**Hand-over after the visit to the retail chain**

They want a robot vacuum cleaner that also mops, with a floor dock that charges it and empties its dust. Their buyers are families and older people who don't want to handle dust each day. They plan 60,000 sets a year.

**In the home**
- The robot must pass between chair legs 360 mm apart and under furniture with 105 mm of clearance.
- It crosses door sills of 20 mm, the usual barrier-free limit.
- The dock fits under a 400 mm shelf. Dock and parked robot reach at most 520 mm from the wall, with the mains plug behind.
- Robot and dock together weigh at most 6.5 kg, unboxed.
- Floors are hard or short carpet, with hair, grit and spills.

**Performance**
- It vacuums and mops in one pass at 0.25 m/s or more, and finds its way in the dark in rooms 7 m across.
- Suction is 4,000 Pa in the robot and 30 kPa in the dock.
- It runs 45 minutes at full suction on one charge, and about two hours a day in all.
- It holds 180 ml of dust and 230 ml of water. The dock stores at least ten full loads of dust.

**What it must fit**
- Mains is 230 V, 820 W at most, through the chain's two-core lead with a C17 connector. IEC 60335 applies.
- The robot must also charge on the flat plate that the chain already sells: 19 V, two upward contacts 84 mm apart, 107 mm ahead of the robot's centre. The plate parks a robot within 7 mm.

**Our side**
We mould small household appliances. Our moulds take straight cores and slides only, nothing that collapses or unscrews. Assembly is by hand, with power screwdrivers.

---

**What decides the design**

The sill, the 105 mm clearance and the 30 kPa in the dock are the hard cases. I estimate the robot at 2.6 kg with water and dirt, so 25.5 N on the floor.

**1. A round body that turns on the spot**

The robot is 325 mm across its rub strip, with the drive wheels on the centre line, so it can turn wherever it fits. A square body that turns within 360 mm would be only 360/√2 = 255 mm wide.

It must see in the dark, so I use a bought lidar with 8 m range. A camera would need lighting. The body ends at 75 mm and the turret at 93 mm.

**2. Wheels that drop 25 mm**

On a 20 mm sill, rigid wheels would hang in the air. Each wheel therefore sits on a PA6 swing arm, 51 mm behind its pivot, that falls 30°. The arm is also the gear case, and the motor lies in its pivot.
- A spring pulls with 14.5 N on a 25 mm lever: 14.5 × 25/51 = 7.1 N at the wheel, about 7.6 N with the arm's own weight.
- Three 46:12 stages give 56:1, so 4,800 rpm becomes 85 rpm, or 0.29 m/s on a 33 mm radius. Two stages would need 90-tooth gears 54 mm across, and their case would hang below the underside.
- The motor gives 3 W/503 rad/s × 56 = 0.33 N m, about 0.22 N m after losses.
- At 0.22 N m the last pinion's teeth carry 220/13.8 = 16 N over 3.8 mm, about 23 MPa with a form factor of 0.3. That is the weak link in acetal, so the wheel drivers limit the current to 0.5 A.
- The steel axle runs in a moulded bush 15.5 mm long. The 7.6 N acts just outside its end, where the pressure peaks at 7.6/(4 × 15.5) × (1 + 6 × 8.6/15.5) = 0.5 MPa. At 0.22 N m the gear's 16 N brings about 1.7 MPa at the other end.

**3. A ramp for the sill**

The strip under the bumper rises at 26.5° to 20.3 mm, so a 20 mm edge meets the ramp and not the bumper's face. About 10 N of the weight isn't on the drive wheels. If all of it climbs the ramp at a friction of 0.3, the push is 10 × tan 43.2° = 9.4 N, or 0.155 N m a wheel. The motors can do that. Grip at 0.6 would give only 2 × 7.6 × 0.6 = 9.1 N, but the wheels trail their pivots, so the push itself presses them down. Each wheel's 4.7 N acts 39 mm below the pivot and adds 4.7 × 39/51 = 3.6 N to its load. Grip is then 2 × 11.2 × 0.6 = 13.4 N, enough without a run-up. What caster and wheels need to climb the edge has still to be worked out, and the model has no change to them yet.

**4. A roller that follows the floor**

Roller, motor and guard float on two trailing arms, so the roller sinks 2 mm and rises 4 mm. A roller fixed in the chassis would lose the floor whenever the body tilts. A soft EPDM boot carries the air across the joint.

The drive is 7.1:1, giving 1,300 rpm and about 0.06 N m. The deck's 2 N on the bristles at a friction of 0.5 needs 2 × 0.5 × 0.02 = 0.02 N m. Ball bearings carry both ends, behind 25 mm flanges that keep hair off them. Two side brushes feed the mouth from beyond the rim.

**5. One tub for dust and water**

A single ABS tub slides out at the rear. Its front chamber is 146 × 44 × 33 mm, or 212 ml, and about 200 ml after draft and fittings. The tank beside and behind it holds about 260 ml. Pump, contacts and receivers sit in a separate drained bay.

A gravity feed would go on wetting the floor while the robot is parked, so a pump with a check valve feeds the pad through four small jets.

**6. A tower dock with its duct at the side**

The 2.5 L bag lies above the 800 W motor, and dust climbs a duct at the right. A 34 mm duct behind the bag would leave 16 mm for the mains plug; at the side it leaves 50 mm. The bend can't be cored in one piece with straight cores, so two halves are welded.

With the duct blocked, 30 kPa acts on the whole bag chamber. Its long walls are 3.5 mm thick, the short ones 2.5 mm. The lid takes 0.194 × 0.132 × 30,000 = 770 N on a 2 mm floor with a 2 mm top glued to it.

Two heels on the base reach 46 mm behind the back wall and carry the rear feet. With those feet under the dock's body, a push of about 4 N on the open lid's edge, 490 mm up, would tip it. On the heels they stand 51 mm further back. The dock weighs about 3.5 kg, or 34 N, so that adds 34 × 51/490 = 3.5 N, and it takes about 7 N. The slide that cores the mains inlet's hole also shapes the heels from above.

**7. Docking and charging**

Two buffers centre the robot, and a thin flared silicone lip seals the port. Sprung bronze leaves press on rear pads 28 mm wide, which still meet them 10 mm off centre. Two more pads of 20 × 17 mm under the nose serve the chain's flat plate.

**8. Power and wiring**

- Four 18650 cells hold 14.4 × 2.6 = 37 Wh.
- Fan 22 W, roller 10 W, wheels 6 W, side brushes 2 W and lidar 2 W add up to 42 W: 53 minutes, a little less with the boards. The drives seldom need their rated power, which makes up for their motors' losses.
- Charging at 0.6 A takes over 2.6/0.6 = 4.3 hours, so two hours a day means three runs.
- Looms run to plugs round one main board. Loops let the top shell stand 100 mm up, the bumper 60 mm out and the dock's tower 170 mm up while they are plugged in.
- Two short hoses join the pump to the tub.

**Making**

- Housings, tub and covers: ABS, injection moulded, walls mostly 2 to 2.5 mm, with 0.6 to 1° of draft on most walls. Where mould halves shut on each other, faces lean 3° or more.
- Dock base, dock housing, bag chamber and motor case: flame-retardant V0 grades, because they surround mains parts.
- Windows, fascia and clearing cover: PC.
- Arms, brush gear cases, and the motor pinions of wheels and side brushes: PA6. Most other gears: acetal.
- Tyres, side brushes and roller sleeve: TPU moulded over their cores.
- Boot, flaps and nozzle seal: pressed rubber. Foam seals and mop cloth: die-cut.
- Charging pads: stamped brass, nickel plated. Axles and caster stem: cold headed.
- Bought: motors, fans, lidar, pump, battery, supply, switches, sensors, bearings, filter and bag.

**Assembly and service**

1. Fit pads, caster, sensors and the roller deck to the chassis.
2. Add wheel and side brush modules, fan, duct and main board; plug in the looms.
3. Fit out the top shell, plug it in while held up, and close it with six screws from below.
4. Add bumper, strip, battery, roller, guard and side brushes.
5. Weld rail and tube to the tub, fit the bay, weld on its cover, slide it in and clip on the mop.
6. Fit out the dock base, lower housing and chamber onto it, then slide in the bag and hang the lid.

The user changes bag, filter and mop by hand. The guard's latches free the roller, one screw frees each side brush, and two free the battery cover. Five screws open the clear cover under the dock's suction channel.

**Check against the brief**

| Target | Verdict |
|---|---|
| 360 mm gap | Met, 325 mm, or 342 mm over the soft brush tufts |
| 105 mm clearance | Met, 93 mm |
| 400 mm shelf | Met, 350 mm with the lid shut; the dock is pulled out to change the bag |
| 520 mm from the wall | 470 mm over the brush tufts leaves 50 mm, and the dock's heels take 46 mm of it, on either side of the plug; to be tested with the chain's plug and the bend of its lead; if they need more, the inlet must sit deeper in the dock |
| 6.5 kg | Met by estimate, 5.8 kg, which leaves 0.7 kg for any ballast in the dock |
| 20 mm sill | Not met yet: the ramp meets it and grip suffices there, but caster and wheels must still climb the edge; to be worked out and tested |
| Hard floor, short carpet, hair, grit, spills | Not shown: nothing lifts the wet mop off carpet, so it must be unclipped first or be given a lift; pick-up, and what spills do to the paper filter, to be tested |
| 0.25 m/s | Met, 0.29 m/s at rated speed |
| Dark rooms, 7 m | Lidar rated 8 m; to be tested |
| 4,000 Pa and 30 kPa | Fans are rated so; to be tested at the mouth and port |
| 45 minutes | About 50 by calculation; to be tested |
| Two hours a day | Charge suffices in three runs; life of motors and gears to be tested |
| 180 ml dust, 230 ml water | Met by calculation, about 200 and 260 ml |
| Ten loads | Met, 2.5 L/0.2 L = 12 |
| 230 V, 820 W, C17 lead | 814 W by rating: 800 W motor and about 14 W for charging at 0.6 A. The 6 W left is less than motors vary, so the input must be measured, and charging may have to pause while the dock empties; C18 inlet |
| Flat charging plate | Met in plan, pads reach 8.5 mm or more from the contact and the plate parks within 7 mm; the chain must still say whether its contacts reach pads 10 mm above the floor |
| IEC 60335 | To be tested |
| 60,000 a year, straight cores | Cores: met; soft rubber strips off its cores. Volume: 240 sets on each of 250 days; hand assembly time and the welding machines are still to be worked out |

**Weak spots still open**

- The ramp is part of the bumper, whose springs hold it out with only about 2 N. A sill therefore presses the bumper too, and the software must push on once before it turns away.
- The dock is light. With the lid open, a push of about 7 N on its edge tips it, even on its heels. This one can't stay untested: before release, a test with the lid open must show whether the dock needs ballast, which the model doesn't have.
- The lid's bow under 770 N must be tested. As one 4 mm plate resting on the rim it would be up to 0.08 × 0.03 × 132⁴/(2,300 × 4³) = 5 mm, so the lid probably needs ribs, which aren't in the model yet. The chamber's walls and floor need the same sum before release.
- Dust leaves the bin through an 8 mm gap; anything thicker is emptied by hand. If hair and fluff jam there in tests, the scoop over the port needs a higher opening.
- The mop's force on the floor varies from about 1.5 to 5.4 N with the water and dirt on board, an estimate to be tested.

design.py (build123d, millimetres) builds the pieces and their assembly, and ends with product, the parts list, where each made piece names the folder of its shop programs. Its other words: bodies: what moves as one, the first standing still; joins: how the copies of a body hold; joints: a tree, each at 0 in the pose drawn; stops: copies that meet at the end of a range; couples: gears, screws, belts and cables; followers: pushed along until they touch; springs: their two ends; cables: drawn only; order: each copy with the way it comes from, and how far; show: about six seconds of the product at work; bends: pressed aside as the other moves; limbs: a latch, tab or flap that bends as part of its piece; yearly: how many are made in a year; spec: the ratings, loads, sizes and flows of such a product; drives: what moves each axis. Part 1 of 5:

FILE: design.py
"""Lidar robot vacuum and mop, backed against its self-emptying dock. The robot stands on the origin and faces -y; its left is +x."""
import math
from functools import cache

from build123d import *


DRAFT, DEEP_DRAFT, SHUT_OFF = 1, 0.6, 3.5  # degrees, on short walls, on tall walls, and where a mould's halves shut on each other
WALL = 2
FILLET, THIN_FILLET, DOCK_FILLET, RIB_FILLET = 1, 0.8, 1.25, 0.5  # inside corners, half the wall, and the roots of ribs
GATE_ROOM = 0.6  # where a gate's stub would foul the next piece
SIDES = (1, -1)  # left, right
LARGE, SMALL = 2.9, 2.2  # thread-forming screws
PLUNGER_REACH, PLUNGER_STROKE = 7, 4.5  # detector switches

# Body
RUB_R, BODY_R, FRONT_R, FLAT_R = 162.5, 160.5, 142, 129  # rub strip, side wall, pan behind the bumper, flat underside
FLOOR, RIM, DECK, TOP, HEIGHT = 10, 22, 71, 75, 93
CONE_SLOPE = 0.31
SHOULDER_Y, SHOULDER_R = 2, 10  # where the rear wall turns in behind the bumper
PANEL_R, BEZEL_R, CHAMFER_R = 143, 145.4, 155
TOWERS = [(side * x, y) for side in SIDES for x, y in ((62, -112), (83, -31), (142, 13))]
TOWER_SEAT, TOWER_TOP = 52, 54.5
VENT_ROWS = [(29.5 + 4 * k, shift) for k, shift in enumerate((0, 1.8, 1.1, 0.4, 2.1, 0.4, 1.1, 1.8, 0))]  # height, and degrees by which the breaks are staggered
VENT_SPANS = [(96.3, 105.6), (106.6, 111.8), (112.6, 115.6), (116.4, 118.4), (119.2, 120.6), (121.4, 122.4)]  # degrees from the front
POWER_ANGLE, POWER_Z, POWER_SIZE = 102.3, 45.5, (17, 8.4)
SPEAKER_AT, SPEAKER_Z = (115, 52), 17
KEY_AT, KEY_SIZE = (0, 16), (44, 16)
KEY_PIVOT_Z, KEY_ROCK, KEY_SWITCH_H = 69.1, 3, 5  # 6 x 6 x 5 tact switches
KEY_SCREWS, KEY_BOARD_Z, KEY_X, KEY_SOCKET = [(-18, 33), (18, -1)], 65.8, 12, (-8, -1.5)

# Bumper
BUMPER_ANGLE, WINDOW_ANGLE, BUMPER_TRAVEL = 89, 83, 4
BUMPER_FOOT, BUMPER_INNER_R, STRIP_R = 21.7, 157.4, 146.5
STRIP_LIP, STRIP_HEEL = 20.3, 13.5  # the strip's ramp starts above a 20 mm sill and ends below the pan's edge
WINDOW_Z, WINDOW_H, RUB_Z, RUB_END_R = 49.3, 24, (23.5, 28.3), 8
STRIP_SCREW_R, STRIP_SCREW_ANGLES, STRIP_SEAT = 153.3, (-85, -54, -18, 18, 54, 85), 22
BUMP_SPRING_X, BUMP_SWITCH_X, BUMP_Z = 34, 73, 30
BUMP_SPRING_Y, BUMP_SWITCH_Y = (-128, -152), -124
CLIFFS = [(0, 146.5), (76, 149), (-76, 149)]  # degrees from the front, radius
EYE_ANGLES, REAR_EYE_ANGLES = (0, 68, -68), (177, -177)  # infrared wall and docking sensors

# Gears: three stages of 12 to 46 teeth give 56:1 at the wheels and the side brushes
MODULE, PINION_TEETH, GEAR_TEETH, SHIFT, BACKLASH = 0.6, 12, 46, 0.3, 0.06
CENTRES = MODULE * (PINION_TEETH + GEAR_TEETH) / 2
GEAR_FACE, PINION_FACE, CASE_R, CASE_WALL = 3, 4.5, 16.7, 1.8

# Drive wheels and swing arms; pairs are (y, z), but (x, y) for the hood's screws
WHEEL_R, WHEEL_X, WHEEL_W, HUB_R, TREAD_BLOCKS = 33, 103, 17, 27.5, 20
AXLE_AT, AXLE_D = (0, WHEEL_R), 4
PIVOT_AT, ARM_RISE, ARM_DROP = (-51, 39), 1, 30  # with the mop on, the arms float below their upper stops and the pad takes 1.5 to 5.4 N
ARM_X = (113, 121.5, 129, 131)  # inner face, parting, rim, outside of the cover
ARM_GEAR_X = (116.2, 120.2, 123.9)
ARM_SCREWS = [(-61.5, 39), (-26.5, 24.4), (8.5, 51.1)]  # the last one's ear is the upper stop
HORN_LENGTH, HORN_ANGLE, EAR_R, SPRING_ANCHOR_Y = 26, 105, 3.2, 13
FINGER_X, FINGER_LENGTH, FINGER_ANGLE, FINGER_D, LIFT_PRESS = 109.5, 26, 118, 4, 2.5  # the finger meets the lift switch in the last 5 mm of drop
WELL_X, WELL_Y = (92, 114.5, 133.3), (-67, 22, 41.5)
WELL_WALL, WELL_MOUTH_Y, HOOD_ROOF = 2.3, -46.5, 58.2
HOOD_SCREWS = [(126, -73), (139.5, -14), (103, 47.5)]

# Caster
CASTER_AT, CASTER_WELL_R, CASTER_R, CASTER_W, CASTER_TRAIL = (0, -117), 23, 12, 20, 6
FORK_KNEE, FORK_ROOF, CASTER_WELL_TOP, STEM_TOP = 18, 26, 31.2, 38

# Side brushes
BRUSH_AT, DISH_R, DISH_Z, BRUSH_R, BRUSH_POSE = (95, -88), 42, 17, 76, 272
BRUSH_ARM = [(10, 12.5), (26, 11), (36, 7.3), (44.5, 4.2)]  # radius, height
BRUSH_CASE_Z, BRUSH_GEAR_Z = (22.5, 37.5), (24.8, 32.5, 36.5)
BRUSH_SCREWS = [(78, -109), (114, -75.5), (40, -92)]

# Roller and the deck on which it floats; pairs are (y, z)
ROLLER_AT, ROLLER_R, ROLLER_HALF, CORE_D, SLEEVE_D, BLADE_TWIST = (24, 20), 20, 69.3, 20, 23, 60
TUNNEL_R, TUNNEL_X, THROAT_SIZE, THROAT_Z = 21, (-72, 80.5), (68, 18), 30
STUB_Y, SPIGOT_Y = (47.5, 50.5), (56.1, 61.9, 63.1)  # the two spigots of the throat's boot, and the collar's flange
BOOT_Y, BOOT_FOLD, BOOT_WALL = (47.6, 58, 59.4), 5.5, 0.85  # front and rear of the fold, end of the cuff
ROLLER_TEETH, ROLLER_DRIVE_ANGLE = (16, 54, 18, 38), 125  # 7.1:1
FLOAT_PIVOT, FLOAT_RANGE, FLOAT_ARM_X, TRUNNION_D = (-38, 20), (-1.8, 3.6), (63.6, 66), 4  # the roller sinks 2 mm and rises 4
TRUNNION_SCREW, STOP_SCREW, STOP_EAR_H, WASHER_D = (71.8, -43.1), (88, 50), 2.6, 11  # (x, y)
PLATE_SCREWS, GEAR_COVER_SCREWS = [(-3.8, 20), (51, 20)], [(22.8, 54.8), (-8.2, 32)]
GUARD_HALF, GUARD_Y, GUARD_Z, GUARD_TOP, GUARD_FLOOR, RAMP_END = 83, (-3, 59), 4, 12, 1.7, 20
MOUTH_HALF, MOUTH_Y, BAR_X, SKID_X, SCRAPER_Y = 70, (6, 43), 24, 76, 48
CATCH_X, CATCH_HALF, CATCH_Y, CATCH_BEND, TONGUE_HALF = 47, 7, 56.9, (52.9, 20), 5  # the guard's latches, and its tongues in line with them

# Battery, charging pads and main board
PACK_SIZE, PACK_Y, BATTERY_ROOF = (73, 66, 19.5), -47.7, 33  # four 18650 cells side by side
PACK_SOCKET_AT, PACK_SOCKET_SIZE, PACK_SOCKET_Z = (-12, -22), (14, 8), 34
COVER_HALF, COVER_Y, COVER_SCREW, COVER_TONGUE_X = 69, (-90, -13), (35, -85), 55
PAD_AT, PAD_SIZE, PAD_T, PAD_TAB, PAD_LAND = (42, -107), (20, 17), 0.3, 6, 1.7
REAR_PAD_SIZE, REAR_PAD_LAND, REAR_PAD_SUNK = (12, 28), 1.95, 0.4
BOARD_Z, BOARD_T = 43, 1.6
BOARD_SCREWS = [(side * x, y) for side in SIDES for x, y in ((32, -74), (17, -123))]
SOCKETS = {"battery": (-12.5, -50), "roller": (-25.5, -50), "lidar": (0.5, -49.4), "keys": (10.7, -48.5), "fan": (24.5, -50), "power": (-38.5, -103), "bin": (-32.4, -120),
           "pads": (38.5, -104), "speaker": (36.5, -120), "eyes": (22, -131.5), "front cliff": (-22, -131.5)}  # on the main board
SIDE_SOCKETS = {"wheel": (48.5, -97.5), "brush": (48.5, -109), "cliff": (48.5, -118), "bump": (34, -131.5)}  # left, and mirrored for the right
BOARD_OUTLINE = [(-42, -45), (-42, -89), (-53, -89), (-53, -124), (-41, -136), (41, -136), (53, -124), (53, -89), (42, -89), (42, -45)]

# Lidar and fan
LIDAR_AT, TURRET_W, TURRET_CORNER, HEAD_D, LEG_ANGLES = (0, -62), 74, 30, 60, (270, 30, 150)
LIDAR_SCREWS, LIDAR_Z = [(22, -103), (-22, -103), (6, -16), (-22, -21)], 57
FAN_AT, FAN_Z, FAN_SCREWS = (48, -4), (47.5, 59), [(10, -26), (56, -46), (85.5, -18)]
DUCT_HALF, DUCT_Z, DUCT_MOUTH_Z, DUCT_EAR, DUCT_END = 22, (60, 69), 50, 26, 62.1

# Bin and tank, mop
BULKHEAD_Y, BIN_Y, BIN_HALF, BIN_TOP, RAIL_X, RAIL_Z = (60.4, 63.2), 64, 123, 70.6, 119.8, 26
CHAMBER_HALF, CHAMBER_Y, FILTER_Z, FILTER_H, TANK_TOP = 74, 112, 45, 8, 62.3  # 200 ml of dust and 260 ml of water
TANK_WALL = [(-61, CHAMBER_Y + 1), (-61, 133), (-49, 143), (52, 143), (58, 151)]  # parts the water from the dry bay for pump, pads and sensors
DIRECTOR = 0.4  # energy directors; the welded pieces are drawn standing on them, before they melt
PORT_SIZE, PORT_Z, PORT_SEATS, CONTACT_ANGLE, CONTACT_Z = (42, 21), 34, (CHAMBER_Y + 2.3, TANK_WALL[2][1] + 0.8), 12.6, 55.5
PLUG_AT, AIR_HOLE_AT, PUMP_AT, BIN_PLUG_AT, DRAINS = (100, 86), (88, 116), (-89.5, 82.5), (-104, 56), [(-84, 69.5), (0, 147)]
PUMP_TOP, PUMP_SEAT, BARB_PITCH, PICKUP_X, DRIP_X, DIMPLE_AT = 61, 27, 9, 86, (-84, -28, 28, 84), (0, 122)
LATCH_HALF, LATCH_Y, LATCH_PRESS, THUMB_Y, LID_LIP = 12, 142, 4.6, 148, 2.4
INLET_FLAP = dict(width=67, height=21.7, neck=1.4, leaf=0.8)
EMPTYING_FLAP = dict(width=37, height=16.2, neck=3.35, leaf=1.2)
INLET_STUD_Z, EMPTYING_STUD_Z, STUD_EDGE, FLAP_ROOT, FLAP_OPEN = 42, 40.4, 1.7, 1.6, 75
SCOOP_HALF, SCOOP_Y, SCOOP_GAP = 24, 99, 8
MOP_Y, MOP_R, MOP_Z, MOP_TAB_X, MOP_TAB_Y, MOP_CLIP, HEM_HALF = 70, 159, 4, (99, 131), 53, (136, 70), 90

# Dock
DOCK_HALF, DOCK_Y, DOCK_H, DOCK_CORNERS, DOCK_WALL = 138, (146, 306), 350, (32, 20), 2.5
DOCK_MID = sum(DOCK_Y) / 2
DOCK_FOOT, OVERHANG_Z, LIGHT_Z, SEAM_Z, LID_Z = 2, 125, 143, 164, 338
HOUSING_TOP, GRIP_Z, SKIRT_Z, TUB_DECK = (326, 335), 318, 314, 336.3  # the housing's edge is lower at the front
RECESS_Y, RECESS_R, RECESS_APEX, FASCIA_HALF = 151, 296, 169.5, 98
NOZZLE_SIZE, NOZZLE_R, NOZZLE_FLOOR, NOZZLE_FLARE, NOZZLE_POCKET = (36, 17), 159.5, 165, 22, 1.2
BUFFER_AT, BUFFER_SIZE = (59, 38), (22, 20)  # (x, z)
DOCK_VENT_AT, DOCK_VENT_PITCH = (234, 89), (7, 5.8)
RISER_AT, RISER_D, RISER_BEND, SOCKET_Z, INLET_Z = (-100, DOCK_MID), 36, 24, (70, 85), 274
RISER_COLLAR = SOCKET_Z[1] + 2.7  # squeezes a 4 mm seal on the socket
CHANNEL_BEND, CHANNEL_R, CHANNEL_ROOF = (0, 208), 18, 46
CHANNEL_SCREWS = [(26, 190), (20, 226), (-50, 245), (-124, 236), (-84, 197)]
TUB_X, TUB_HALF, TUB_FLOOR, TUB_RIM = (-70, 124), 66, 186, 343
DOCK_TOWERS = [(-48, 274), (106, 274), (106, 182), (-54, 180)]
FILTER_RING, BAG_STAND, BAG_GAP = (76, 9), 17, (8, 6)  # air passes under the bag and up its sides
RIB_FOOT = 1.5  # the rounded feet of the tub's rails and fins lie this far inside its rim, flush with the drafted wall
MOTOR_AT, MOTOR_TOP, MOTOR_SCREW_R, MOTOR_SCREW_ANGLES = (32, 236), 180, 63, (45, 135, 225, 315)
SUPPLY_AT, SUPPLY_Z, SUPPLY_EAR, MAINS_AT = (46, 274), 15, 43, (-20, 30)
DOCK_BOARD_AT, DOCK_BOARD_SIZE, DOCK_BOARD_Z, DOCK_BOARD_EAR = (0, 163), (84, 24), 139, 37
DOCK_SOCKETS = {"supply": (26, 170), "contacts": (-14, 170), "beacon": (8, 171), "lid": (-26, 171)}  # on the dock's board
BEACON_AT, BEACON_Z, LEAF_X, LEAF_FOOT = (0, 184), 56, 38, (184, 20)
HEEL_X, HEEL_HALF, HEEL_END = 105, 10, 352  # the heels carry the rear feet, so that the open lid doesn't tip the dock so easily
FEET = [(side * x, y) for side in SIDES for x, y in ((118, 168), (HEEL_X, HEEL_END - 7))] + [(60, 190), (20, 294)]
HINGE_AT, HINGE_X, KNUCKLE_HALF, LID_OPEN = (301.2, 341.5), 100, 9, 100  # (y, z)
LID_SWITCH_AT, MAGNET_AT = (-100, 185), (-100, 165)
COLLAR_HALF, COLLAR_Z, COLLAR_X = 33, (212, 318), -65.5


# ---------------------------------------------------------------- sketches and features

PLANES = {"x": Plane.YZ, "y": Plane.XZ, "z": Plane.XY}


def polar(r, angle, at=(0, 0)):
    return (at[0] + r * math.cos(math.radians(angle)), at[1] + r * math.sin(math.radians(angle)))


def bearing_of(a, b):
    return math.degrees(math.atan2(b[1] - a[1], b[0] - a[0]))


def swung(point, centre, angle):
    return polar(math.dist(point, centre), bearing_of(centre, point) + angle, centre)


def on_rim(angle, r):
    """The point at so many degrees from the robot's front."""
    return polar(r, angle - 90)


def facing_out(angle, r, z):
    """A place on the rim, with z pointing outward and x level."""
    return Rot(0, 0, angle) * Pos(0, -r, z) * Rot(90, 0, 0)


def both(points):
    return [(side * x, y) for side in SIDES for x, y in points]


def rect(x0, x1, y0, y1, r=0):
    with BuildSketch() as s:
        with Locations(((x0 + x1) / 2, (y0 + y1) / 2)):
            RectangleRounded(abs(x1 - x0), abs(y1 - y0), r) if r else Rectangle(abs(x1 - x0), abs(y1 - y0))
    return s.sketch


def plate(w, h, at=(0, 0), r=0):
    return rect(at[0] - w / 2, at[0] + w / 2, at[1] - h / 2, at[1] + h / 2, r)


def disc(d, at=(0, 0)):
    with BuildSketch() as s:
        with Locations(at):
            Circle(d / 2)
    return s.sketch


def poly(points, r=0):
    area = sum(a[0] * b[1] - a[1] * b[0] for a, b in zip(points, [*points[1:], points[0]]))
    with BuildSketch() as s:
        Polygon(*(points if area > 0 else points[::-1]), align=None)
        if r:
            fillet(s.vertices(), r)
    return s.sketch


def lobes(*circles):
    """The outline that a belt would take round circles (centre, radius), given anticlockwise."""
    ring = list(zip(circles, [*circles[1:], circles[0]]))
    normals = [bearing_of(a, b) - math.degrees(math.acos((ra - rb) / math.dist(a, b))) for (a, ra), (b, rb) in ring]
    edges = []
    for ((a, ra), (b, rb)), n, following in zip(ring, normals, [*normals[1:], normals[0]]):
        turn = (following - n) % 360
        edges += [Edge.make_line(polar(ra, n, a), polar(rb, n, b)), Edge.make_three_point_arc(*(polar(rb, n + turn * k / 2, b) for k in range(3)))]
    return Sketch([Face(Wire(edges))])


def slot(a, b, d):
    return lobes((a, d / 2), (b, d / 2))


def pill(w, h, at=(0, 0)):
    return slot((at[0] - (w - h) / 2, at[1]), (at[0] + (w - h) / 2, at[1]), h)


def rounded(sketch, r, where):
    """The sketch with a radius at each corner that `where` picks."""
    with BuildSketch() as s:
        add(sketch)
        fillet([v for v in s.vertices() if where(v)], r)
    return s.sketch


def band(path, t, r):
    """A strip of thickness t along a centre line, with bends of inner radius r."""
    line = Wire.make_polygon(path, close=False)
    line = line.fillet_2d(r + t / 2, [v for v in line.vertices() if all(math.dist((v.X, v.Y), p) > 0.01 for p in (path[0], path[-1]))])
    edges, flanks = line.order_edges(), ([], [])
    for edge in edges:
        for flank, way in zip(flanks, SIDES):
            points = [edge @ k + (edge % k).cross(Vector(0, 0, way * t / 2)) for k in (0, 0.5, 1)]
            flank.append(Edge.make_line(points[0], points[2]) if edge.geom_type == GeomType.LINE else Edge.make_three_point_arc(*points))
    ends = [Edge.make_line(flanks[0][k] @ u, flanks[1][k] @ u) for k, u in ((0, 0), (-1, 1))]
    return Sketch([Face(Wire([*flanks[0], *flanks[1], *ends]))])


def prism(sketches, start, end, draft=DRAFT, along="z"):
    """Sketches extruded along an axis from start to end, narrowing by the draft as they go."""
    way = -1 if along == "y" else 1
    base, run, solids = PLANES[along].offset(way * start), PLANES[along].z_dir * way * (end - start), []
    for sketch in sketches if isinstance(sketches, list) else [sketches]:
        for face in sketch.faces():
            solid = Solid.extrude(base * face, run)
            if draft:
                flanks = [f for f in solid.faces() if abs(f.normal_at().dot(base.z_dir)) < 0.5]
                solid = solid.draft(flanks, Plane(base.origin, z_dir=run), draft)
            solids.append(solid)
    return solids


def block(sketch, start, end, draft=DRAFT, along="z"):
    return prism(sketch, start, end, draft, along)[0]


def cup(sketch, start, end, r, draft=DRAFT, along="z"):
    """A block whose far end has rounded edges: a tub, or the room in it."""
    solid = block(sketch, start, end, draft, along)
    return solid.fillet(r, solid.faces().sort_by(getattr(Axis, along.upper()))[-1 if end > start else 0].edges())


def corners(shape, inside=True, where=lambda middle: True):
    """The sharp inside edges of a shape, or its sharp outside ones."""
    normals = {edge: [] for edge in shape.edges() if where(edge @ 0.5)}
    for face in shape.faces():
        for edge in face.edges():
            if edge in normals:
                normals[edge].append(face.normal_at(edge @ 0.5))
    return [edge for edge, n in normals.items() if n[0].get_angle(n[-1]) > 30 and shape.is_inside(edge @ 0.5 + (n[0] - n[-1]) * 0.02) == inside]


def at_level(*levels):
    return lambda point: any(abs(point.Z - z) < 0.01 for z in levels)


def softened(solid, r, where):
    """The solid with a radius on each outside edge that `where` picks."""
    return solid.fillet(r, corners(solid, False, where))


def footed(d, points, floor, top, r):
    """Round towers with a radius at the foot, each on a slip of the floor."""
    with BuildPart() as p:
        pad(discs(d + 2 * r + 0.5, points), floor - 1, floor, 0)
        pad(discs(d, points), floor - 1, top, DEEP_DRAFT)
        fillet(corners(p.part), r)
    return p.part


def turned(profile, at=(0, 0), span=None):
    """A profile (radius, height) revolved about an upright axis: all round, or over a span of degrees from the front."""
    face = Plane.XZ * poly(profile).face()
    if span:
        return Pos(*at) * Solid.revolve(Rot(0, 0, span[0] - 90) * face, span[1] - span[0], Axis.Z)
    return Pos(*at) * Solid.revolve(Rot(0, 0, 7) * face, 360, Axis.Z)


def pad(sketches, start, end, draft=DRAFT, along="z"):
    add(prism(sketches, start, end, draft, along))


def pocket(sketches, start, end, draft=DRAFT, along="z"):
    cut(prism(sketches, start, end, draft, along))


def cut(solids):
    add(solids, mode=Mode.SUBTRACT)


def discs(d, points):
    return [disc(d, at) for at in points]


def pilots(points, mouth, bottom, screw=LARGE, along="z"):
    """Cored holes for thread-forming screws: 0.8 of the screw, with a lead-in and draft."""
    way, r, depth = -1 if along == "y" else 1, 0.41 * screw, bottom - mouth
    step = way * way_of(depth)
    profile = [(0, 0), (r + 0.3, 0), (r, 0.4 * step), (r - 0.01 * abs(depth), way * depth), (0, way * depth)]
    return [PLANES[along].offset(way * mouth) * turned(profile, at) for at in points]


def way_of(value):
    return 1 if value > 0 else -1


def mirrored(part):
    return part.mirror(Plane.YZ)


def teeth(count, shift=0):
    """An involute spur gear with a pressure angle of 20 degrees and a tooth on +x."""
    pressure, pitch_r = math.radians(20), MODULE * count / 2
    base, tip, root = pitch_r * math.cos(pressure), pitch_r + MODULE * (1 + shift), pitch_r - MODULE * (1.25 - shift)
    involute = lambda a: math.tan(a) - a
    thick = (math.pi / 2 + 2 * shift * math.tan(pressure) - BACKLASH / MODULE) / count
    half = lambda r: math.degrees(thick + involute(pressure) - involute(math.acos(min(base / r, 1))))
    start = base if base > root + 0.2 else root
    edges = []
    for k in range(count):
        angle = 360 * k / count
        rise, fall = ([polar(r, angle + way * half(r)) for r in (start, (start + tip) / 2, tip)] for way in (-1, 1))
        edges += [Edge.make_three_point_arc(*rise), Edge.make_line(rise[2], fall[2]), Edge.make_three_point_arc(*fall[::-1])]
        gap = [polar(root, angle + half(root)), polar(root, angle + 360 / count - half(root))]
        gap = gap if start == root else [fall[0], *gap, polar(start, angle + 360 / count - half(start))]
        edges += [Edge.make_line(a, b) for a, b in zip(gap, gap[1:])]
    return Sketch([Face(Wire(edges))])


def phases(centres, pairs, first=0):
    """The angle of each shaft in a train at which its teeth mesh; pairs: the teeth on one shaft and on the next."""
    angles = [first]
    for a, b, (za, zb) in zip(centres, centres[1:], pairs):
        line = bearing_of(a, b)
        angles.append(line + 180 + 180 / zb - (angles[-1] - line) * za / zb)
    return angles


# Shafts of each train, from the output to the motor
TRAIN = [(GEAR_TEETH, PINION_TEETH)] * 3
ARM_LINE = bearing_of(PIVOT_AT, AXLE_AT)
ARM_BOW = math.degrees(math.acos((math.dist(PIVOT_AT, AXLE_AT) / CENTRES - 1) / 2))
ARM_SHAFTS = [AXLE_AT, polar(-CENTRES, ARM_LINE - ARM_BOW, AXLE_AT), polar(CENTRES, ARM_LINE + ARM_BOW, PIVOT_AT), PIVOT_AT]
HORN_AT = polar(HORN_LENGTH, HORN_ANGLE, PIVOT_AT)
LIFT_SWITCH_AT = polar(FINGER_D / 2 + PLUNGER_REACH - LIFT_PRESS, 0, polar(FINGER_LENGTH, FINGER_ANGLE - ARM_DROP, PIVOT_AT))
BRUSH_SHAFTS = [(BRUSH_AT[0] - k * CENTRES, BRUSH_AT[1] + m * CENTRES) for k, m in ((0, 0), (1, 0), (2, 0), (2, 1))]
ROLLER_SHAFTS = [polar(MODULE * n / 2, ROLLER_DRIVE_ANGLE, ROLLER_AT) for n in (0, sum(ROLLER_TEETH[2:]), sum(ROLLER_TEETH))]
WHEEL_MOTOR_SCREWS = [polar(8.5, a, PIVOT_AT) for a in (96, 276)]  # 370 motor: M3 on a 17 circle
BRUSH_MOTOR_SCREWS = [polar(8.5, a, BRUSH_SHAFTS[3]) for a in (15, 195)]  # 500 motor: M2 on a 17 circle
ROLLER_MOTOR_SCREWS = [polar(8, ROLLER_DRIVE_ANGLE + a, ROLLER_SHAFTS[2]) for a in (90, 270)]  # 385 motor: M2.5 on a 16 circle
FLANGE_TOP = swung((GUARD_Y[1], FLOOR + WALL), FLOAT_PIVOT, -FLOAT_RANGE[0])[1]  # the deck's ears land on the chassis's floor,
STOP_SCREW_Z = swung((STOP_SCREW[1] + WASHER_D / 2, FLANGE_TOP + STOP_EAR_H), FLOAT_PIVOT, FLOAT_RANGE[1])[1]  # and rise against two screw heads
TRUNNION_SCREW_Z, TONGUE_Z = FLOAT_PIVOT[1] + TRUNNION_D / 2 + 0.2, FLANGE_TOP + STOP_EAR_H + 0.05
STRIP_SCREWS = [on_rim(a, STRIP_SCREW_R) for a in STRIP_SCREW_ANGLES]
DUCT_SCREWS = [polar(DUCT_EAR, a, FAN_AT) for a in (0, -115)]
MOTOR_SCREWS = [polar(MOTOR_SCREW_R, a, MOTOR_AT) for a in MOTOR_SCREW_ANGLES]
SUPPLY_SCREWS = [(SUPPLY_AT[0] + side * SUPPLY_EAR, SUPPLY_AT[1]) for side in SIDES]
PUMP_BARBS = [(PUMP_AT[0], PUMP_AT[1] + side * BARB_PITCH / 2) for side in (-1, 1)]  # in, out
DRIPS = [(x, PUMP_BARBS[1][1]) for x in DRIP_X]
DOCK_BOARD_SCREWS = both([(DOCK_BOARD_EAR, DOCK_BOARD_AT[1] - 3)])


# ---------------------------------------------------------------- body

def rear_plan(inset):
    half = disc(2 * (BODY_R - inset)) & rect(-200, 200, SHOULDER_Y + inset, 200)
    return rounded(half, SHOULDER_R - inset, lambda v: v.Y < SHOULDER_Y + inset + 0.1 and abs(v.X) > FRONT_R)


def pan_body(inset, draft=DRAFT):
    """The dished underside, or the room so far inside it."""
    z, r = FLOOR + inset, FLAT_R - 0.15 * inset
    dish = turned([(0, z), (r, z), (165, z + (165 - r) * CONE_SLOPE), (165, 30), (0, 30)])
    return dish & block(rear_plan(inset) + disc(2 * (FRONT_R - inset)), RIM, FLOOR - 1, draft)


def well_plan(grow, side=1):
    (x0, x1, x2), (y0, y1, y2) = WELL_X, WELL_Y
    points = [(x0 - grow, y0 - grow), (x2 + grow, y0 - grow), (x2 + grow, y1 + grow), (x1 + grow, y1 + grow), (x1 + grow, y2 + grow), (x0 - grow, y2 + grow)]
    knee = lambda v: math.dist((abs(v.X), v.Y), points[3]) < 6
    plan = rounded(poly([(side * x, y) for x, y in points]), FILLET + grow, lambda v: not knee(v))
    return rounded(plan, FILLET + WELL_WALL - grow, knee)


def cover_plan(grow):
    outline = rect(-COVER_HALF - grow, COVER_HALF + grow, COVER_Y[0] - grow, COVER_Y[1] + grow, 2 + grow)
    return outline - discs(2 * (DISH_R + 5 - grow), both([BRUSH_AT]))


def pad_slots(size=PAD_SIZE):
    return [plate(PAD_TAB + 0.8, 1.2, (0, side * (size[1] / 2 + 0.9))) for side in SIDES]


def brush_dishes():
    return [turned([(0, FLOOR - 1), (DISH_R + 1.7, FLOOR - 1), (DISH_R - 12, DISH_Z), (6.15, DISH_Z), (6.15, RIM), (0, RIM)], at) for at in both([BRUSH_AT])]


def switch_windows():
    return prism([plate(10.1, 6.1, at) for at in both([(BUMP_SWITCH_X, BUMP_Z)])], BUMP_SWITCH_Y - 50, BUMP_SWITCH_Y + 3, 0, "y")


def make_chassis():
    """The pan that carries everything: wheel wells, battery well, caster well, brush dishes, bulkhead, towers and bosses."""
    pack = lambda grow: plate(PACK_SIZE[0] + grow, PACK_SIZE[1] + grow, (0, PACK_Y), FILLET + grow / 2 - 0.5)
    root, springs = FLOOR + 1, both([(BUMP_SPRING_X, BUMP_Z)])
    with BuildPart() as inside:
        # the wheel wells, the caster well and the bulkhead, with a radius where they stand on the floor
        pad(plate(400, 400), root, FLOOR + WALL, 0)
        pad([well_plan(WELL_WALL, side) for side in SIDES], root, PIVOT_AT[1], DEEP_DRAFT)
        pad(disc(2 * CASTER_WELL_R + 4, CASTER_AT), root, CASTER_WELL_TOP + WALL, DEEP_DRAFT)
        pad(rect(-BIN_HALF, BIN_HALF, *BULKHEAD_Y), root, DECK - 0.3, DEEP_DRAFT)
        fillet(corners(inside.part, where=lambda v: v.Z < FLOOR + WALL + 0.1 and v.Y < BULKHEAD_Y[0] + 0.1), FILLET)
        pocket([well_plan(0, side) for side in SIDES], PIVOT_AT[1], root, DEEP_DRAFT)
        # brush dishes, cover recess and battery well
        add([turned([(0, root), (DISH_R + 3.5, root), (DISH_R - 11, DISH_Z + WALL), (0, DISH_Z + WALL)], at) for at in both([BRUSH_AT])])
        pad(cover_plan(WALL), root, FLOOR + 2 * WALL, 0)
        add(cup(pack(6), root, BATTERY_ROOF + WALL, FILLET + WALL))
        fillet(corners(inside.part, where=lambda v: at_level(FLOOR + 2 * WALL)(v) and abs(v.X) < PACK_SIZE[0] / 2 + 4), FILLET)
        pad(plate(PACK_SOCKET_SIZE[0] + 7, PACK_SOCKET_SIZE[1] + 6, PACK_SOCKET_AT), BATTERY_ROOF + 1, PACK_SOCKET_Z + WALL, 0)
        # the caster's nose and stem, and the rails of the bin's bay
        pad(plate(24, 8, (0, -FRONT_R + 5)), root, CASTER_WELL_TOP + WALL, DEEP_DRAFT)
        pad(disc(9, CASTER_AT), CASTER_WELL_TOP, STEM_TOP)
        pad([rect(side * RAIL_X, side * (RAIL_X + 2.8), BULKHEAD_Y[0] + 1, 100) for side in SIDES], root, RAIL_Z)
        # screw towers and bosses
        add(footed(11.6, TOWERS, FLOOR + WALL, TOWER_TOP + 1.5, FILLET))
        pad([plate(4, 7, at) for at in both([(WELL_X[2] + 3, TOWERS[2][1])])], root, PIVOT_AT[1] - 1)
        pad([plate(3.4, 4, at) for at in [*both([(WELL_X[0] - 2.8, TOWERS[1][1])]), (WELL_X[0] - 2.8, FAN_SCREWS[2][1])]], root, PIVOT_AT[1] - 1, DEEP_DRAFT)
        pad(discs(7.4, both(HOOD_SCREWS)), root, PIVOT_AT[1], DEEP_DRAFT)
        pad([plate(4, 4, at) for at in both([(HOOD_SCREWS[0][0], WELL_Y[0] - 3), (HOOD_SCREWS[2][0], WELL_Y[2] + 3)])], root, PIVOT_AT[1] - 1, DEEP_DRAFT)
        pad([plate(4, 5, at) for at in both([(WELL_X[2] + 3, HOOD_SCREWS[1][1])])], root, PIVOT_AT[1] - 1, DEEP_DRAFT)
        pad(discs(5.6, both(BRUSH_SCREWS)), root, BRUSH_CASE_Z[1] - WALL, DEEP_DRAFT)
        pad(discs(7, FAN_SCREWS), root, FAN_Z[0], DEEP_DRAFT)
        pad(discs(5.4, BOARD_SCREWS), BATTERY_ROOF - 1, BOARD_Z)
        pad(discs(12, both([COVER_SCREW])), root, FLOOR + 6.6)
        pad(discs(5.6, both([COVER_SCREW])), root, FLOOR + 13)
        pad(disc(15, SPEAKER_AT), root, SPEAKER_Z)
        pad([plate(8, 17, (side * MOP_CLIP[0], MOP_CLIP[1])) for side in SIDES], root, RIM, 0)
        # saddles and stop posts of the roller's deck
        saddle = [rect(side * (FLOAT_ARM_X[1] + 0.2), side * (FLOAT_ARM_X[1] + 3.4), TRUNNION_SCREW[1], FLOAT_PIVOT[0] + 4.5) for side in SIDES]
        pad(saddle + discs(6.4, both([TRUNNION_SCREW])), root, TRUNNION_SCREW_Z)
        cut([block(slot(FLOAT_PIVOT, (FLOAT_PIVOT[0], RIM + 5), TRUNNION_D + 0.3), side * FLOAT_ARM_X[1], side * (TRUNNION_SCREW[0] + 4), 0, "x") for side in SIDES])
        pad(discs(6.4, both([STOP_SCREW])), root, STOP_SCREW_Z)
        # plates for the bumper's springs and switches
        pad([rect(x - 7, x + 7, BUMP_SPRING_Y[0] - 0.3, BUMP_SPRING_Y[0] + 2.5) for x, z in springs], root, BUMP_Z + 6)
        pad([plate(11, 1.9, (x, BUMP_SPRING_Y[0] - 4)) for x, z in springs], root, BUMP_Z + 3)
        pocket([slot((x, z), (x, z + 9), BUMPER_SPRING["outer"] + 0.2) for x, z in springs], BUMP_SPRING_Y[0] - 2, BUMP_SPRING_Y[0] - 6, 0, "y")
        pad([rect(side * (WELL_X[2] + 1), side * (WELL_X[2] + 5), -38, -25) for side in SIDES], root, RIM, 0)
        pad([rect(x - 9, x + 9, BUMP_SWITCH_Y - 0.2, BUMP_SWITCH_Y + 2.2) for x in (BUMP_SWITCH_X, -BUMP_SWITCH_X)], root, BUMP_Z + 6, DEEP_DRAFT)
        add(pan_body(1).fuse(block(plate(400, 400), RIM, DECK, 0)), mode=Mode.INTERSECT)
    with BuildPart() as p:
        add(pan_body(0))
        cut(softened(pan_body(WALL).solid(), FILLET, lambda v: v.Y < -1 and v.Z < FLOOR + 6))
        add(inside.part)
        # shelves for the cliff sensors, which also hold the bumper's strip down
        pad([Rot(0, 0, a) * rect(-18, 18, -r - 5.5, -130, 2) - [disc(2 * FRONT_R - 3), well_plan(1), well_plan(1, -1)] for a, r in CLIFFS], RIM, RIM + WALL, 0)
        cut([Rot(0, 0, a) * block(plate(22.1, 7.1, (0, -r)), RIM, RIM + WALL, 0) for a, r in CLIFFS] + switch_windows())
        # openings for the bin, the wheels and the roller
        pocket(rect(-RAIL_X + 0.1, RAIL_X - 0.1, BULKHEAD_Y[1] + 0.1, 170), FLOOR - 1, RIM + 1, 0)
        pocket([well_plan(-0.4, side) & rect(-200, 200, WELL_MOUTH_Y, 100) for side in SIDES], FLOOR - 1, RIM, 0)
        pocket([rect(side * (ARM_X[2] - 3), side * (WELL_X[2] - 0.4), PIVOT_AT[0] - 5, WELL_MOUTH_Y + 1) for side in SIDES], FLOOR - 1, RIM, 0)
        deck = rect(-GUARD_HALF - 0.7, GUARD_HALF + 0.7, GUARD_Y[0] - 0.8, GUARD_Y[1] + 0.8, 4) + rect(-89, -70, 6, 39)
        pocket([deck, disc(7, (-84, -9))], FLOOR - 1, FLOOR + WALL + FILLET, 0)
        cut(saddles(1) + saddles(-1))
        # openings in the bulkhead for the air duct, the throat and the bin's plug
        pocket(rect(FAN_AT[0] - DUCT_HALF - 0.4, FAN_AT[0] + DUCT_HALF + 0.4, BULKHEAD_Y[0] - 3, BULKHEAD_Y[1] + 3), DUCT_MOUTH_Z - 0.2, DECK, -DRAFT)
        cut(bulkhead_windows(BIN_Y + 4))
        # hollows in the underside
        cut(brush_dishes())
        pocket(cover_plan(0.25) + plate(6, 2 * GATE_ROOM, (0, COVER_Y[0])), FLOOR - 1, FLOOR + WALL, 0)
        pocket([plate(11, 14, at) for at in both([(COVER_TONGUE_X, COVER_Y[1] - 3)])], FLOOR + WALL, FLOOR + 5, 0)
        cut(cup(pack(2), FLOOR + 1, BATTERY_ROOF, FILLET))
        pocket(discs(9, both([COVER_SCREW])), FLOOR + 1, FLOOR + 4.6, 0)
        cut(cup(disc(2 * CASTER_WELL_R, CASTER_AT), FLOOR - 1, CASTER_WELL_TOP, FILLET, 0.8))
        cut(turned([(0, CASTER_WELL_TOP), (2.5, CASTER_WELL_TOP), (2.1, CASTER_WELL_TOP + 0.4), (2.1, STEM_TOP), (0, STEM_TOP)], CASTER_AT))
        cut([turned([(0, FLOOR - 1), (3.9, FLOOR - 1), (3.4, TOWER_SEAT), (1.6, TOWER_SEAT), (1.6, TOWER_TOP), (3.35, TOWER_TOP), (3.7, TOWER_TOP + 1.5), (0, TOWER_TOP + 1.5)], at) for at in TOWERS])
        pocket([plate(25, 23, at, 4) for at in both([PAD_AT])], FLOOR - 1, FLOOR + PAD_T, 0)
        pocket([Pos(*at) * opening for at in both([PAD_AT]) for opening in pad_slots()], FLOOR, FLOOR + WALL + 0.6, 0)
        # pilot holes, the window for the battery's socket, sound holes and the mop's slots
        cut(pilots(both(HOOD_SCREWS), PIVOT_AT[1], RIM + 3) + pilots(FAN_SCREWS[:2], FAN_Z[0], BATTERY_ROOF + WALL) + pilots(FAN_SCREWS[2:], FAN_Z[0], RIM))
        cut(pilots(both([TRUNNION_SCREW]), TRUNNION_SCREW_Z, FLOOR + WALL) + pilots(both([STOP_SCREW]), STOP_SCREW_Z, FLOOR + WALL))
        cut(pilots(both(BRUSH_SCREWS), BRUSH_CASE_Z[1] - WALL, RIM + 1, SMALL) + pilots(BOARD_SCREWS, BOARD_Z, BATTERY_ROOF + WALL, SMALL))
        cut(pilots(both([COVER_SCREW]), FLOOR + 4.6, FLOOR + 13, SMALL) + prism(disc(3.6, FAN_SCREWS[1]), FLOOR, BATTERY_ROOF, DEEP_DRAFT))
        pocket(discs(3.8, both(HOOD_SCREWS[2:])), FLOOR, RIM + 1.5)
        pocket(plate(PACK_SOCKET_SIZE[0] + 0.1, PACK_SOCKET_SIZE[1] + 0.1, PACK_SOCKET_AT), PACK_SOCKET_Z, PACK_SOCKET_Z + WALL, 0)
        pocket(plate(PACK_SOCKET_SIZE[0] + 3, PACK_SOCKET_SIZE[1] + 2, PACK_SOCKET_AT), BATTERY_ROOF - 1, PACK_SOCKET_Z, 0)
        pocket(disc(12, SPEAKER_AT), SPEAKER_Z, FLOOR + WALL + 0.8)
        pocket(discs(1.5, both([polar(3.6, a, SPEAKER_AT) for a in (0, 90, 180, 270)])), FLOOR - 1, FLOOR + 4, 0)
        pocket([plate(4, 13, (side * MOP_CLIP[0], MOP_CLIP[1])) for side in SIDES], FLOOR, RIM + 1, 0)
        # a radius where the rim stands on the brush dishes
        fillet([edge for edge in corners(p.part, where=at_level(DISH_Z + WALL)) if edge.length > DISH_R], FILLET)
    return p.part


def throat_plan(grow):
    return plate(THROAT_SIZE[0] + 2 * grow, THROAT_SIZE[1] + 2 * grow, (0, THROAT_Z), 3.5 + grow)


def bulkhead_windows(end):
    """For the bin's socket, and for the throat's collar with a rebate for its flange."""
    throat = block(throat_plan(0.2), BULKHEAD_Y[0] - 0.2, end, 0, "y").fuse(block(throat_plan(3 + GATE_ROOM), SPIGOT_Y[1], end, 0, "y"))
    return [block(plate(22.1, 8.1, BIN_PLUG_AT), BULKHEAD_Y[0] - 1, end, 0, "y"), throat]


def vent_slots(side):
    """Nine staggered rows of dashes that shorten toward the rear; on the right, three rows give way to the power switch."""
    slots, inner = [], BODY_R - WALL - 1.2
    for z, shift in VENT_ROWS:
        for k, (a, b) in enumerate(VENT_SPANS):
            a, b = a + shift * (k > 0), b + shift
            b = a + 1.3 if side < 0 and a < POWER_ANGLE < b and abs(z - POWER_Z) < 5 else b
            y0, y1 = on_rim(a, BODY_R)[1], on_rim(b, BODY_R)[1]
            slots.append(block(rect(y0, y1, z - 0.85, z + 0.85), side * math.sqrt(inner**2 - y1**2), side * 170, 0, "x"))
    return slots


def power_switch_hole():
    x, y = on_rim(-POWER_ANGLE, BODY_R - 1.2)
    return block(pill(POWER_SIZE[0] + 0.3, POWER_SIZE[1] + 0.2, (y, POWER_Z)), x + 5, x - 30, 0, "x")


def turret_plan(grow):
    return plate(TURRET_W + 2 * grow, TURRET_W + 2 * grow, LIDAR_AT, TURRET_CORNER + grow)


def make_top_shell():
    """Deck, rear side walls with their vents, and the groove in which the bumper's lips run."""
    groove_floor, lip_r = DECK - 3.4, BEZEL_R + BUMPER_TRAVEL + 1.85
    with BuildPart() as p:
        pad(rear_plan(0), RIM, TOP, 0)
        add(turned([(0, RIM - 1), (BODY_R + 1, RIM - 1), (BODY_R + 1, DECK - 0.1), (CHAMFER_R, TOP), (0, TOP)]), mode=Mode.INTERSECT)
        cut([cup(rear_plan(WALL), RIM, DECK, FILLET, DEEP_DRAFT), block(rect(-149, 149, -5, 8), RIM, DECK, DEEP_DRAFT)])
        pad(disc(2 * BEZEL_R) + rect(-148.1, 148.1, -14, 3), DECK, TOP)
        pocket(disc(2 * PANEL_R + 0.5), TOP, TOP - WALL, 0)
        cut([turned([(BEZEL_R, DECK - 1), (CHAMFER_R - 1, DECK - 1), (CHAMFER_R - 1.5, TOP - WALL), (BEZEL_R + 0.2, TOP - WALL)], span=span) for span in ((95, 119), (128, 171), (189, 232), (241, 265))])
        # groove for the bumper
        add(turned([(PANEL_R, DECK), (PANEL_R + 0.15, groove_floor - WALL), (lip_r + 1.2, groove_floor - WALL), (lip_r + 1.35, DECK)], span=(-56, 56)))
        fillet(corners(p.part, where=lambda v: at_level(DECK)(v) and abs(v.Y + PANEL_R) < 0.1), FILLET)
        groove = turned([(BEZEL_R, DECK), (BEZEL_R + 0.05, groove_floor), (lip_r, groove_floor), (lip_r + 0.05, DECK)], span=(-55, 55))
        cut(softened(groove, THIN_FILLET, at_level(groove_floor)))
        # bay for the bin
        cheeks = [band([(side * (BIN_HALF + x), y) for x, y in ((1.8, BIN_Y), (1.8, 85), (11, 92))], 2.8, 2) for side in SIDES]
        add([block(cheek, DECK, RIM, DEEP_DRAFT) & block(disc(2 * BODY_R - 2), RIM, DECK, 0) for cheek in cheeks])
        cut(block(rect(-BIN_HALF - 0.6, BIN_HALF + 0.6, BIN_Y - 2, 170), DECK, RIM - 1, -DEEP_DRAFT))
        # bosses, and openings for the turret, the keys, and the barb and thumb pad of the bin's latch
        pad(discs(6.8, TOWERS), DECK, TOWER_TOP, DEEP_DRAFT)
        pad(discs(6.4, LIDAR_SCREWS), DECK, LIDAR_Z + 2 * WALL)
        pad(discs(5, KEY_SCREWS), DECK, KEY_BOARD_Z + BOARD_T, 0)
        cut(pilots(TOWERS, TOWER_TOP, DECK) + pilots(LIDAR_SCREWS, LIDAR_Z + 2 * WALL, DECK + 0.5) + pilots(KEY_SCREWS, KEY_BOARD_Z + BOARD_T, DECK + 2, SMALL))
        pocket([turret_plan(2.4), pill(KEY_SIZE[0] + 1, KEY_SIZE[1] + 0.6, KEY_AT), rect(-LATCH_HALF + 3, LATCH_HALF - 3, LATCH_Y - 9, LATCH_Y + 0.2)], DECK, TOP, 0)
        pocket(rect(-LATCH_HALF - 1, LATCH_HALF + 1, THUMB_Y - 1, BODY_R + 5, 3), DECK, TOP, -DRAFT)
        cut(vent_slots(1) + vent_slots(-1) + [power_switch_hole()])
    return p.part


def make_top_panel():
    with BuildPart() as p:
        pad(disc(2 * PANEL_R) & rect(-200, 200, -200, PANEL_R - GATE_ROOM), TOP - WALL, TOP, 0)  # a flat at the rear for the gate
        chamfer(p.edges().group_by(Axis.Z)[-1], 0.5)
        pocket([turret_plan(2.4), pill(KEY_SIZE[0] + 1, KEY_SIZE[1] + 0.6, KEY_AT)], TOP - WALL, TOP, 0)
    return p.part


def make_turret():
    """The cap that guards the lidar's head, on three legs and a collar."""
    eaves, collar_top, foot = HEIGHT - 3.7, TOP + 0.8, LIDAR_Z + WALL
    with BuildPart() as p:
        pad(turret_plan(0), eaves, HEIGHT)
        chamfer(p.edges().group_by(Axis.Z)[-1], 0.9)
        pocket(turret_plan(-2.4), eaves, HEIGHT - WALL, 0)
        pad(turret_plan(2.3), foot + WALL, collar_top, DEEP_DRAFT)
        pad(turret_plan(2.3) + [slot(at, polar(-9, bearing_of(LIDAR_AT, at), at), 8) for at in LIDAR_SCREWS], foot + WALL, foot)
        pocket(turret_plan(1.1), foot, collar_top)
        for angle in LEG_ANGLES:
            c, s, centre = abs(math.cos(math.radians(angle))), abs(math.sin(math.radians(angle))), TURRET_W / 2 - TURRET_CORNER
            r = centre * (c + s) + math.sqrt(TURRET_CORNER**2 - (centre * (c - s)) ** 2) if c * s > 0.1 else TURRET_W / 2
            leg = poly([(r - 2.2, DECK), (r + 1.5, DECK), (r + 1.5, collar_top), (r + 0.95, collar_top), (r + 0.15, eaves), (r - 0.3, eaves + 2), (r - 3.4, eaves + 2)])
            add(Pos(*LIDAR_AT) * Rot(0, 0, angle) * (block(leg, -4, 4, 0, "y") & block(plate(100, 6), HEIGHT, DECK - 1)))
        pocket(discs(3.2, LIDAR_SCREWS), foot, foot + WALL, 0)
    return p.part

def make_keypad():
    """Start and home keys in one rocker, whose pivots lie between their board and the deck."""
    board = KEY_BOARD_Z + BOARD_T
    skirt = KEY_PIVOT_Z - (KEY_PIVOT_Z - board - KEY_SIZE[0] / 2 * math.sin(math.radians(KEY_ROCK))) / math.cos(math.radians(KEY_ROCK))
    with BuildPart() as p:
        pad(pill(*KEY_SIZE, KEY_AT), KEY_PIVOT_Z, TOP + 0.3)
        fillet(p.edges().group_by(Axis.Z)[-1], 0.5)
        pad(pill(*KEY_SIZE, KEY_AT), KEY_PIVOT_Z, skirt, 0)
        pad(disc(3.3, (KEY_AT[0], KEY_PIVOT_Z)), KEY_AT[1] - 11, KEY_AT[1] + 11, 0, "y")
        cut(cup(pill(KEY_SIZE[0] - 3, KEY_SIZE[1] - 3, KEY_AT), board, TOP - 1.5, THIN_FILLET))
        pad(discs(4, both([(KEY_X, KEY_AT[1])])), TOP - 1.5, board + KEY_SWITCH_H + 0.2, 0)
    return p.part


def make_key_board():
    with BuildPart() as p:
        pad(plate(50, 42, r=2), 0, BOARD_T, 0)
        pocket(discs(2.4, [(x - KEY_AT[0], y - KEY_AT[1]) for x, y in KEY_SCREWS]), 0, BOARD_T, 0)
    return p.part


def make_main_board():
    with BuildPart() as p:
        pad(poly(BOARD_OUTLINE, 2), 0, BOARD_T, 0)
        pocket(discs(2.4, BOARD_SCREWS), 0, BOARD_T, 0)
    return p.part


def make_battery_cover():
    with BuildPart() as p:
        pad(cover_plan(0), FLOOR, FLOOR + WALL, 0)
        pad(discs(8.4, both([COVER_SCREW])), FLOOR + 1, FLOOR + 4.6, 2)
        # tongues that hook over the floor
        pad([rect(x - 5, x + 5, COVER_Y[1] - 5, COVER_Y[1]) for x in (COVER_TONGUE_X, -COVER_TONGUE_X)], FLOOR + 1, FLOOR + WALL + 0.3, 0)
        pad([rect(x - 5, x + 5, COVER_Y[1] - 5, COVER_Y[1] + 2.5) for x in (COVER_TONGUE_X, -COVER_TONGUE_X)], FLOOR + WALL + 0.3, FLOOR + 3.8, 0)
        pocket(discs(5.4, both([COVER_SCREW])), FLOOR, FLOOR + 2.8, 0)
        pocket(discs(2.5, both([COVER_SCREW])), FLOOR, FLOOR + 5, 0)
        # recess for the rating label, and arrows at the screws
        arrows = [poly([(x + side * 5, y - 3.5), (x - side * 2, y), (x + side * 5, y + 3.5)]) for side, (x, y) in zip((-1, 1), both([(COVER_SCREW[0] - 8, COVER_SCREW[1])]))]
        pocket([plate(72, 34, (0, -46), 2), *arrows], FLOOR, FLOOR + 0.2, 0)
    return p.part


def make_charging_pad(size=PAD_SIZE, land=PAD_LAND, bent=True):
    """Face at z = 0. Its two tabs pass through slots and are bent over the land behind."""
    y, z, back = size[1] / 2 + 0.65, land + 1.6 * PAD_T, 2.6
    straight = z + back - (2 - math.pi / 2) * 1.5 * PAD_T
    ends = [(y, z), (y - back, z)] if bent else [(y, straight)]
    path = [(-a, b) for a, b in ends[::-1]] + [(-y, PAD_T / 2), (y, PAD_T / 2)] + ends
    with BuildPart() as p:
        pad(plate(*size, r=2), 0, PAD_T, 0)
        pad(band(path, PAD_T, PAD_T), -PAD_TAB / 2, PAD_TAB / 2, 0, "x")
    return p.part


def make_rear_pad():
    """Wide enough for the dock's leaves to find it 10 mm to either side."""
    return make_charging_pad(REAR_PAD_SIZE, REAR_PAD_LAND)


# ---------------------------------------------------------------- bumper

def window_body(inner, outer, grow):
    """A round-ended band on the bumper's face, between two radii; it opens outward by grow."""
    half, turn = WINDOW_H / 2, WINDOW_ANGLE - math.degrees(WINDOW_H / 2 / BODY_R)
    low, high = half + 0.4 * grow, half + 2 * grow
    middle = turned([(BODY_R - 3, WINDOW_Z - low), (BODY_R + 1, WINDOW_Z - high), (BODY_R + 1, WINDOW_Z + high), (BODY_R - 3, WINDOW_Z + low)], span=(-turn, turn))
    ends = [facing_out(side * turn, BODY_R, WINDOW_Z) * turned([(0, -3.2), (low - 0.02, -3.2), (high - 0.02, 1.2), (0, 1.2)]) for side in SIDES]
    return middle.fuse(*ends) & turned([(inner, RIM), (outer, RIM), (outer, DECK), (inner, DECK)], span=(-BUMPER_ANGLE, BUMPER_ANGLE))


def eye_holes():
    """Holes behind the window through which the infrared sensors look."""
    front = block(plate(9, 5, (0, WINDOW_Z), 1), -200, 4.2 - BODY_R, 0, "y")
    return [front] + [block(plate(9, 5, (y, WINDOW_Z), 1), x - way_of(x) * 4, way_of(x) * 200, 0, "x") for x, y in (on_rim(a, BUMPER_INNER_R) for a in EYE_ANGLES[1:])]


def make_bumper():
    span, flange_r, boss_z = (-BUMPER_ANGLE, BUMPER_ANGLE), BEZEL_R + BUMPER_TRAVEL, (STRIP_SEAT + 2.5, BUMP_Z + 4)
    profile = [(BUMPER_INNER_R, BUMPER_FOOT), (BODY_R - 0.15, BUMPER_FOOT), (BODY_R, RUB_Z[1]), (BODY_R, DECK + 0.3), (CHAMFER_R + 0.5, TOP), (flange_r, TOP),
               (flange_r, TOP - 1.8), (CHAMFER_R - 0.6, TOP - 2.1), (BUMPER_INNER_R - 0.5, DECK + 0.2)]
    with BuildPart() as p:
        add(turned(profile, span=span))
        fillet(corners(p.part, where=at_level(profile[-1][1])), 1.5)
        # rub strip, rounded off at both ends
        rub = [(BODY_R - 1, RUB_Z[0]), (RUB_R - 0.2, RUB_Z[0]), (RUB_R, RUB_Z[1]), (RUB_R - 0.7, RUB_Z[1] + 0.8), (BODY_R - 1, RUB_Z[1] + 1.3)]
        corner = lambda side: block(rect(-side * RUB_END_R, side, -RUB_END_R + 1, 1) - disc(2 * RUB_END_R, (-side * RUB_END_R, -RUB_END_R)), -3, 3, 0)
        add(turned(rub, span=(-WINDOW_ANGLE, WINDOW_ANGLE)) - [facing_out(side * WINDOW_ANGLE, BODY_R, rub[-1][1]) * corner(side) for side in SIDES])
        # lips that hook into the top shell's groove
        lip = [(flange_r + 0.14, DECK - 2.7), (flange_r + 0.55, DECK - 3.2), (flange_r + 1.35, DECK - 3.2), (flange_r + 1.76, DECK - 2.7), (flange_r + 1.85, TOP - 1), (flange_r, TOP - 1)]
        add([turned(lip, span=s) for s in ((-47, -36), (-8, 8), (36, 47))])
        # bosses for the strip, pegs for the springs and anvils for the switches
        posts = prism([slot(at, (at[0] * 1.03, at[1] * 1.03), 5.6) for at in STRIP_SCREWS], boss_z[1], boss_z[0])
        seats = prism(discs(8, both([(BUMP_SPRING_X, BUMP_Z)])), -BODY_R, BUMP_SPRING_Y[1], 2, "y")
        seats += prism(discs(4.6, both([(BUMP_SPRING_X, BUMP_Z)])), BUMP_SPRING_Y[1], BUMP_SPRING_Y[1] + 14, 2, "y")
        anvils = prism(discs(5, both([(BUMP_SWITCH_X, BUMP_Z)])), -146, BUMP_SWITCH_Y - PLUNGER_REACH, 2, "y")
        add([s & block(disc(2 * BODY_R - 4.4), 0, TOP, 0) for s in posts + seats + anvils])
        cut(pilots(STRIP_SCREWS, boss_z[0], boss_z[1] - 1.5, SMALL))
        # the window's seat, with a notch for the stub of its gate
        notch = WINDOW_Z + WINDOW_H / 2 + 0.4 + GATE_ROOM
        cut(window_body(BODY_R - WALL, RUB_R, 0.25))
        cut([turned([(BODY_R - WALL, WINDOW_Z), (RUB_R, WINDOW_Z), (RUB_R, notch + 0.1), (BODY_R - WALL, notch - 0.1)], span=(-2, 2)), *eye_holes()])
    return p.part


def make_bumper_window():
    with BuildPart() as p:
        add(window_body(BODY_R - WALL + 0.05, BODY_R, 0.18))
    return p.part


def strip_notches(grow):
    """For the cliff sensors and the side brushes."""
    cliffs = [Rot(0, 0, a) * rect(-14 - 3 * (a > 0) - grow, 14 + 3 * (a < 0) + grow, -155 - grow, -130, 3 + grow) for a, r in CLIFFS]
    return prism(cliffs + discs(48 + 2 * grow, both([BRUSH_AT])), BUMPER_FOOT, FLOOR, -DRAFT)


def make_bumper_strip():
    """The ramp under the bumper, which lifts the nose over a sill. Its inner wall bears under the chassis's shelves."""
    heel_r, lip_r, inner, outer, reach = STRIP_R + 0.15, BODY_R - 0.2, STRIP_R + WALL, BUMPER_INNER_R - 2.4, BUMPER_ANGLE - 0.8
    floor = lambda r: STRIP_HEEL + WALL + (r - heel_r) * (STRIP_LIP - STRIP_HEEL) / (lip_r - heel_r)
    with BuildPart() as trough:  # cored out from above
        add(turned([(inner, floor(inner)), (outer - 0.1, floor(outer - 0.1)), (outer, BUMPER_FOOT), (inner - 0.15, BUMPER_FOOT)], span=(-reach, reach)))
        fillet(corners(trough.part, False, at_level(floor(inner), floor(outer - 0.1))), THIN_FILLET)
        cut(strip_notches(WALL) + [Pos(0, 0, WALL) * dish for dish in brush_dishes()])
        pocket(discs(7.4, STRIP_SCREWS), BUMPER_FOOT, FLOOR, -DRAFT)
    with BuildPart() as p:
        add(turned([(heel_r, STRIP_HEEL), (lip_r, STRIP_LIP), (lip_r, BUMPER_FOOT), (STRIP_R, BUMPER_FOOT)], span=(-BUMPER_ANGLE, BUMPER_ANGLE)))
        cut(strip_notches(0) + brush_dishes())
        cut(trough.part)
        pad(discs(7.4, STRIP_SCREWS), BUMPER_FOOT, STRIP_SEAT + 2.5, 0)
        pocket(discs(4.8, STRIP_SCREWS), STRIP_SEAT, FLOOR, -DRAFT)
        pocket(discs(2.5, STRIP_SCREWS), STRIP_SEAT, STRIP_SEAT + 3, 0)
    return p.part


def coil(outer, wire, length):
    with BuildPart() as p:
        pad(disc(outer) - disc(outer - 2 * wire), 0, length, 0)
    return p.part


BUMPER_SPRING = dict(outer=6, wire=0.5, length=BUMP_SPRING_Y[0] - BUMP_SPRING_Y[1])
WHEEL_SPRING = dict(outer=6.5, wire=0.8, length=round(SPRING_ANCHOR_Y - HORN_AT[0] - EAR_R, 1))


def make_bumper_spring():
    return coil(**BUMPER_SPRING)


def make_wheel_spring():
    return coil(**WHEEL_SPRING)


# ---------------------------------------------------------------- gears

def pin_bore(length):
    return turned([(0, 0), (1.4, 0), (1.1, 0.3), (1.1, length - 0.3), (1.4, length), (0, length)])


def make_cluster_gear():
    with BuildPart() as p:
        pad(teeth(GEAR_TEETH, -SHIFT), 0, GEAR_FACE, 0)
        pad(teeth(PINION_TEETH, SHIFT), GEAR_FACE, GEAR_FACE + PINION_FACE, 0)
        cut([pin_bore(GEAR_FACE + PINION_FACE), turned([(6, GEAR_FACE), (6.3, 1.8), (11, 1.8), (11.3, GEAR_FACE)])])
    return p.part
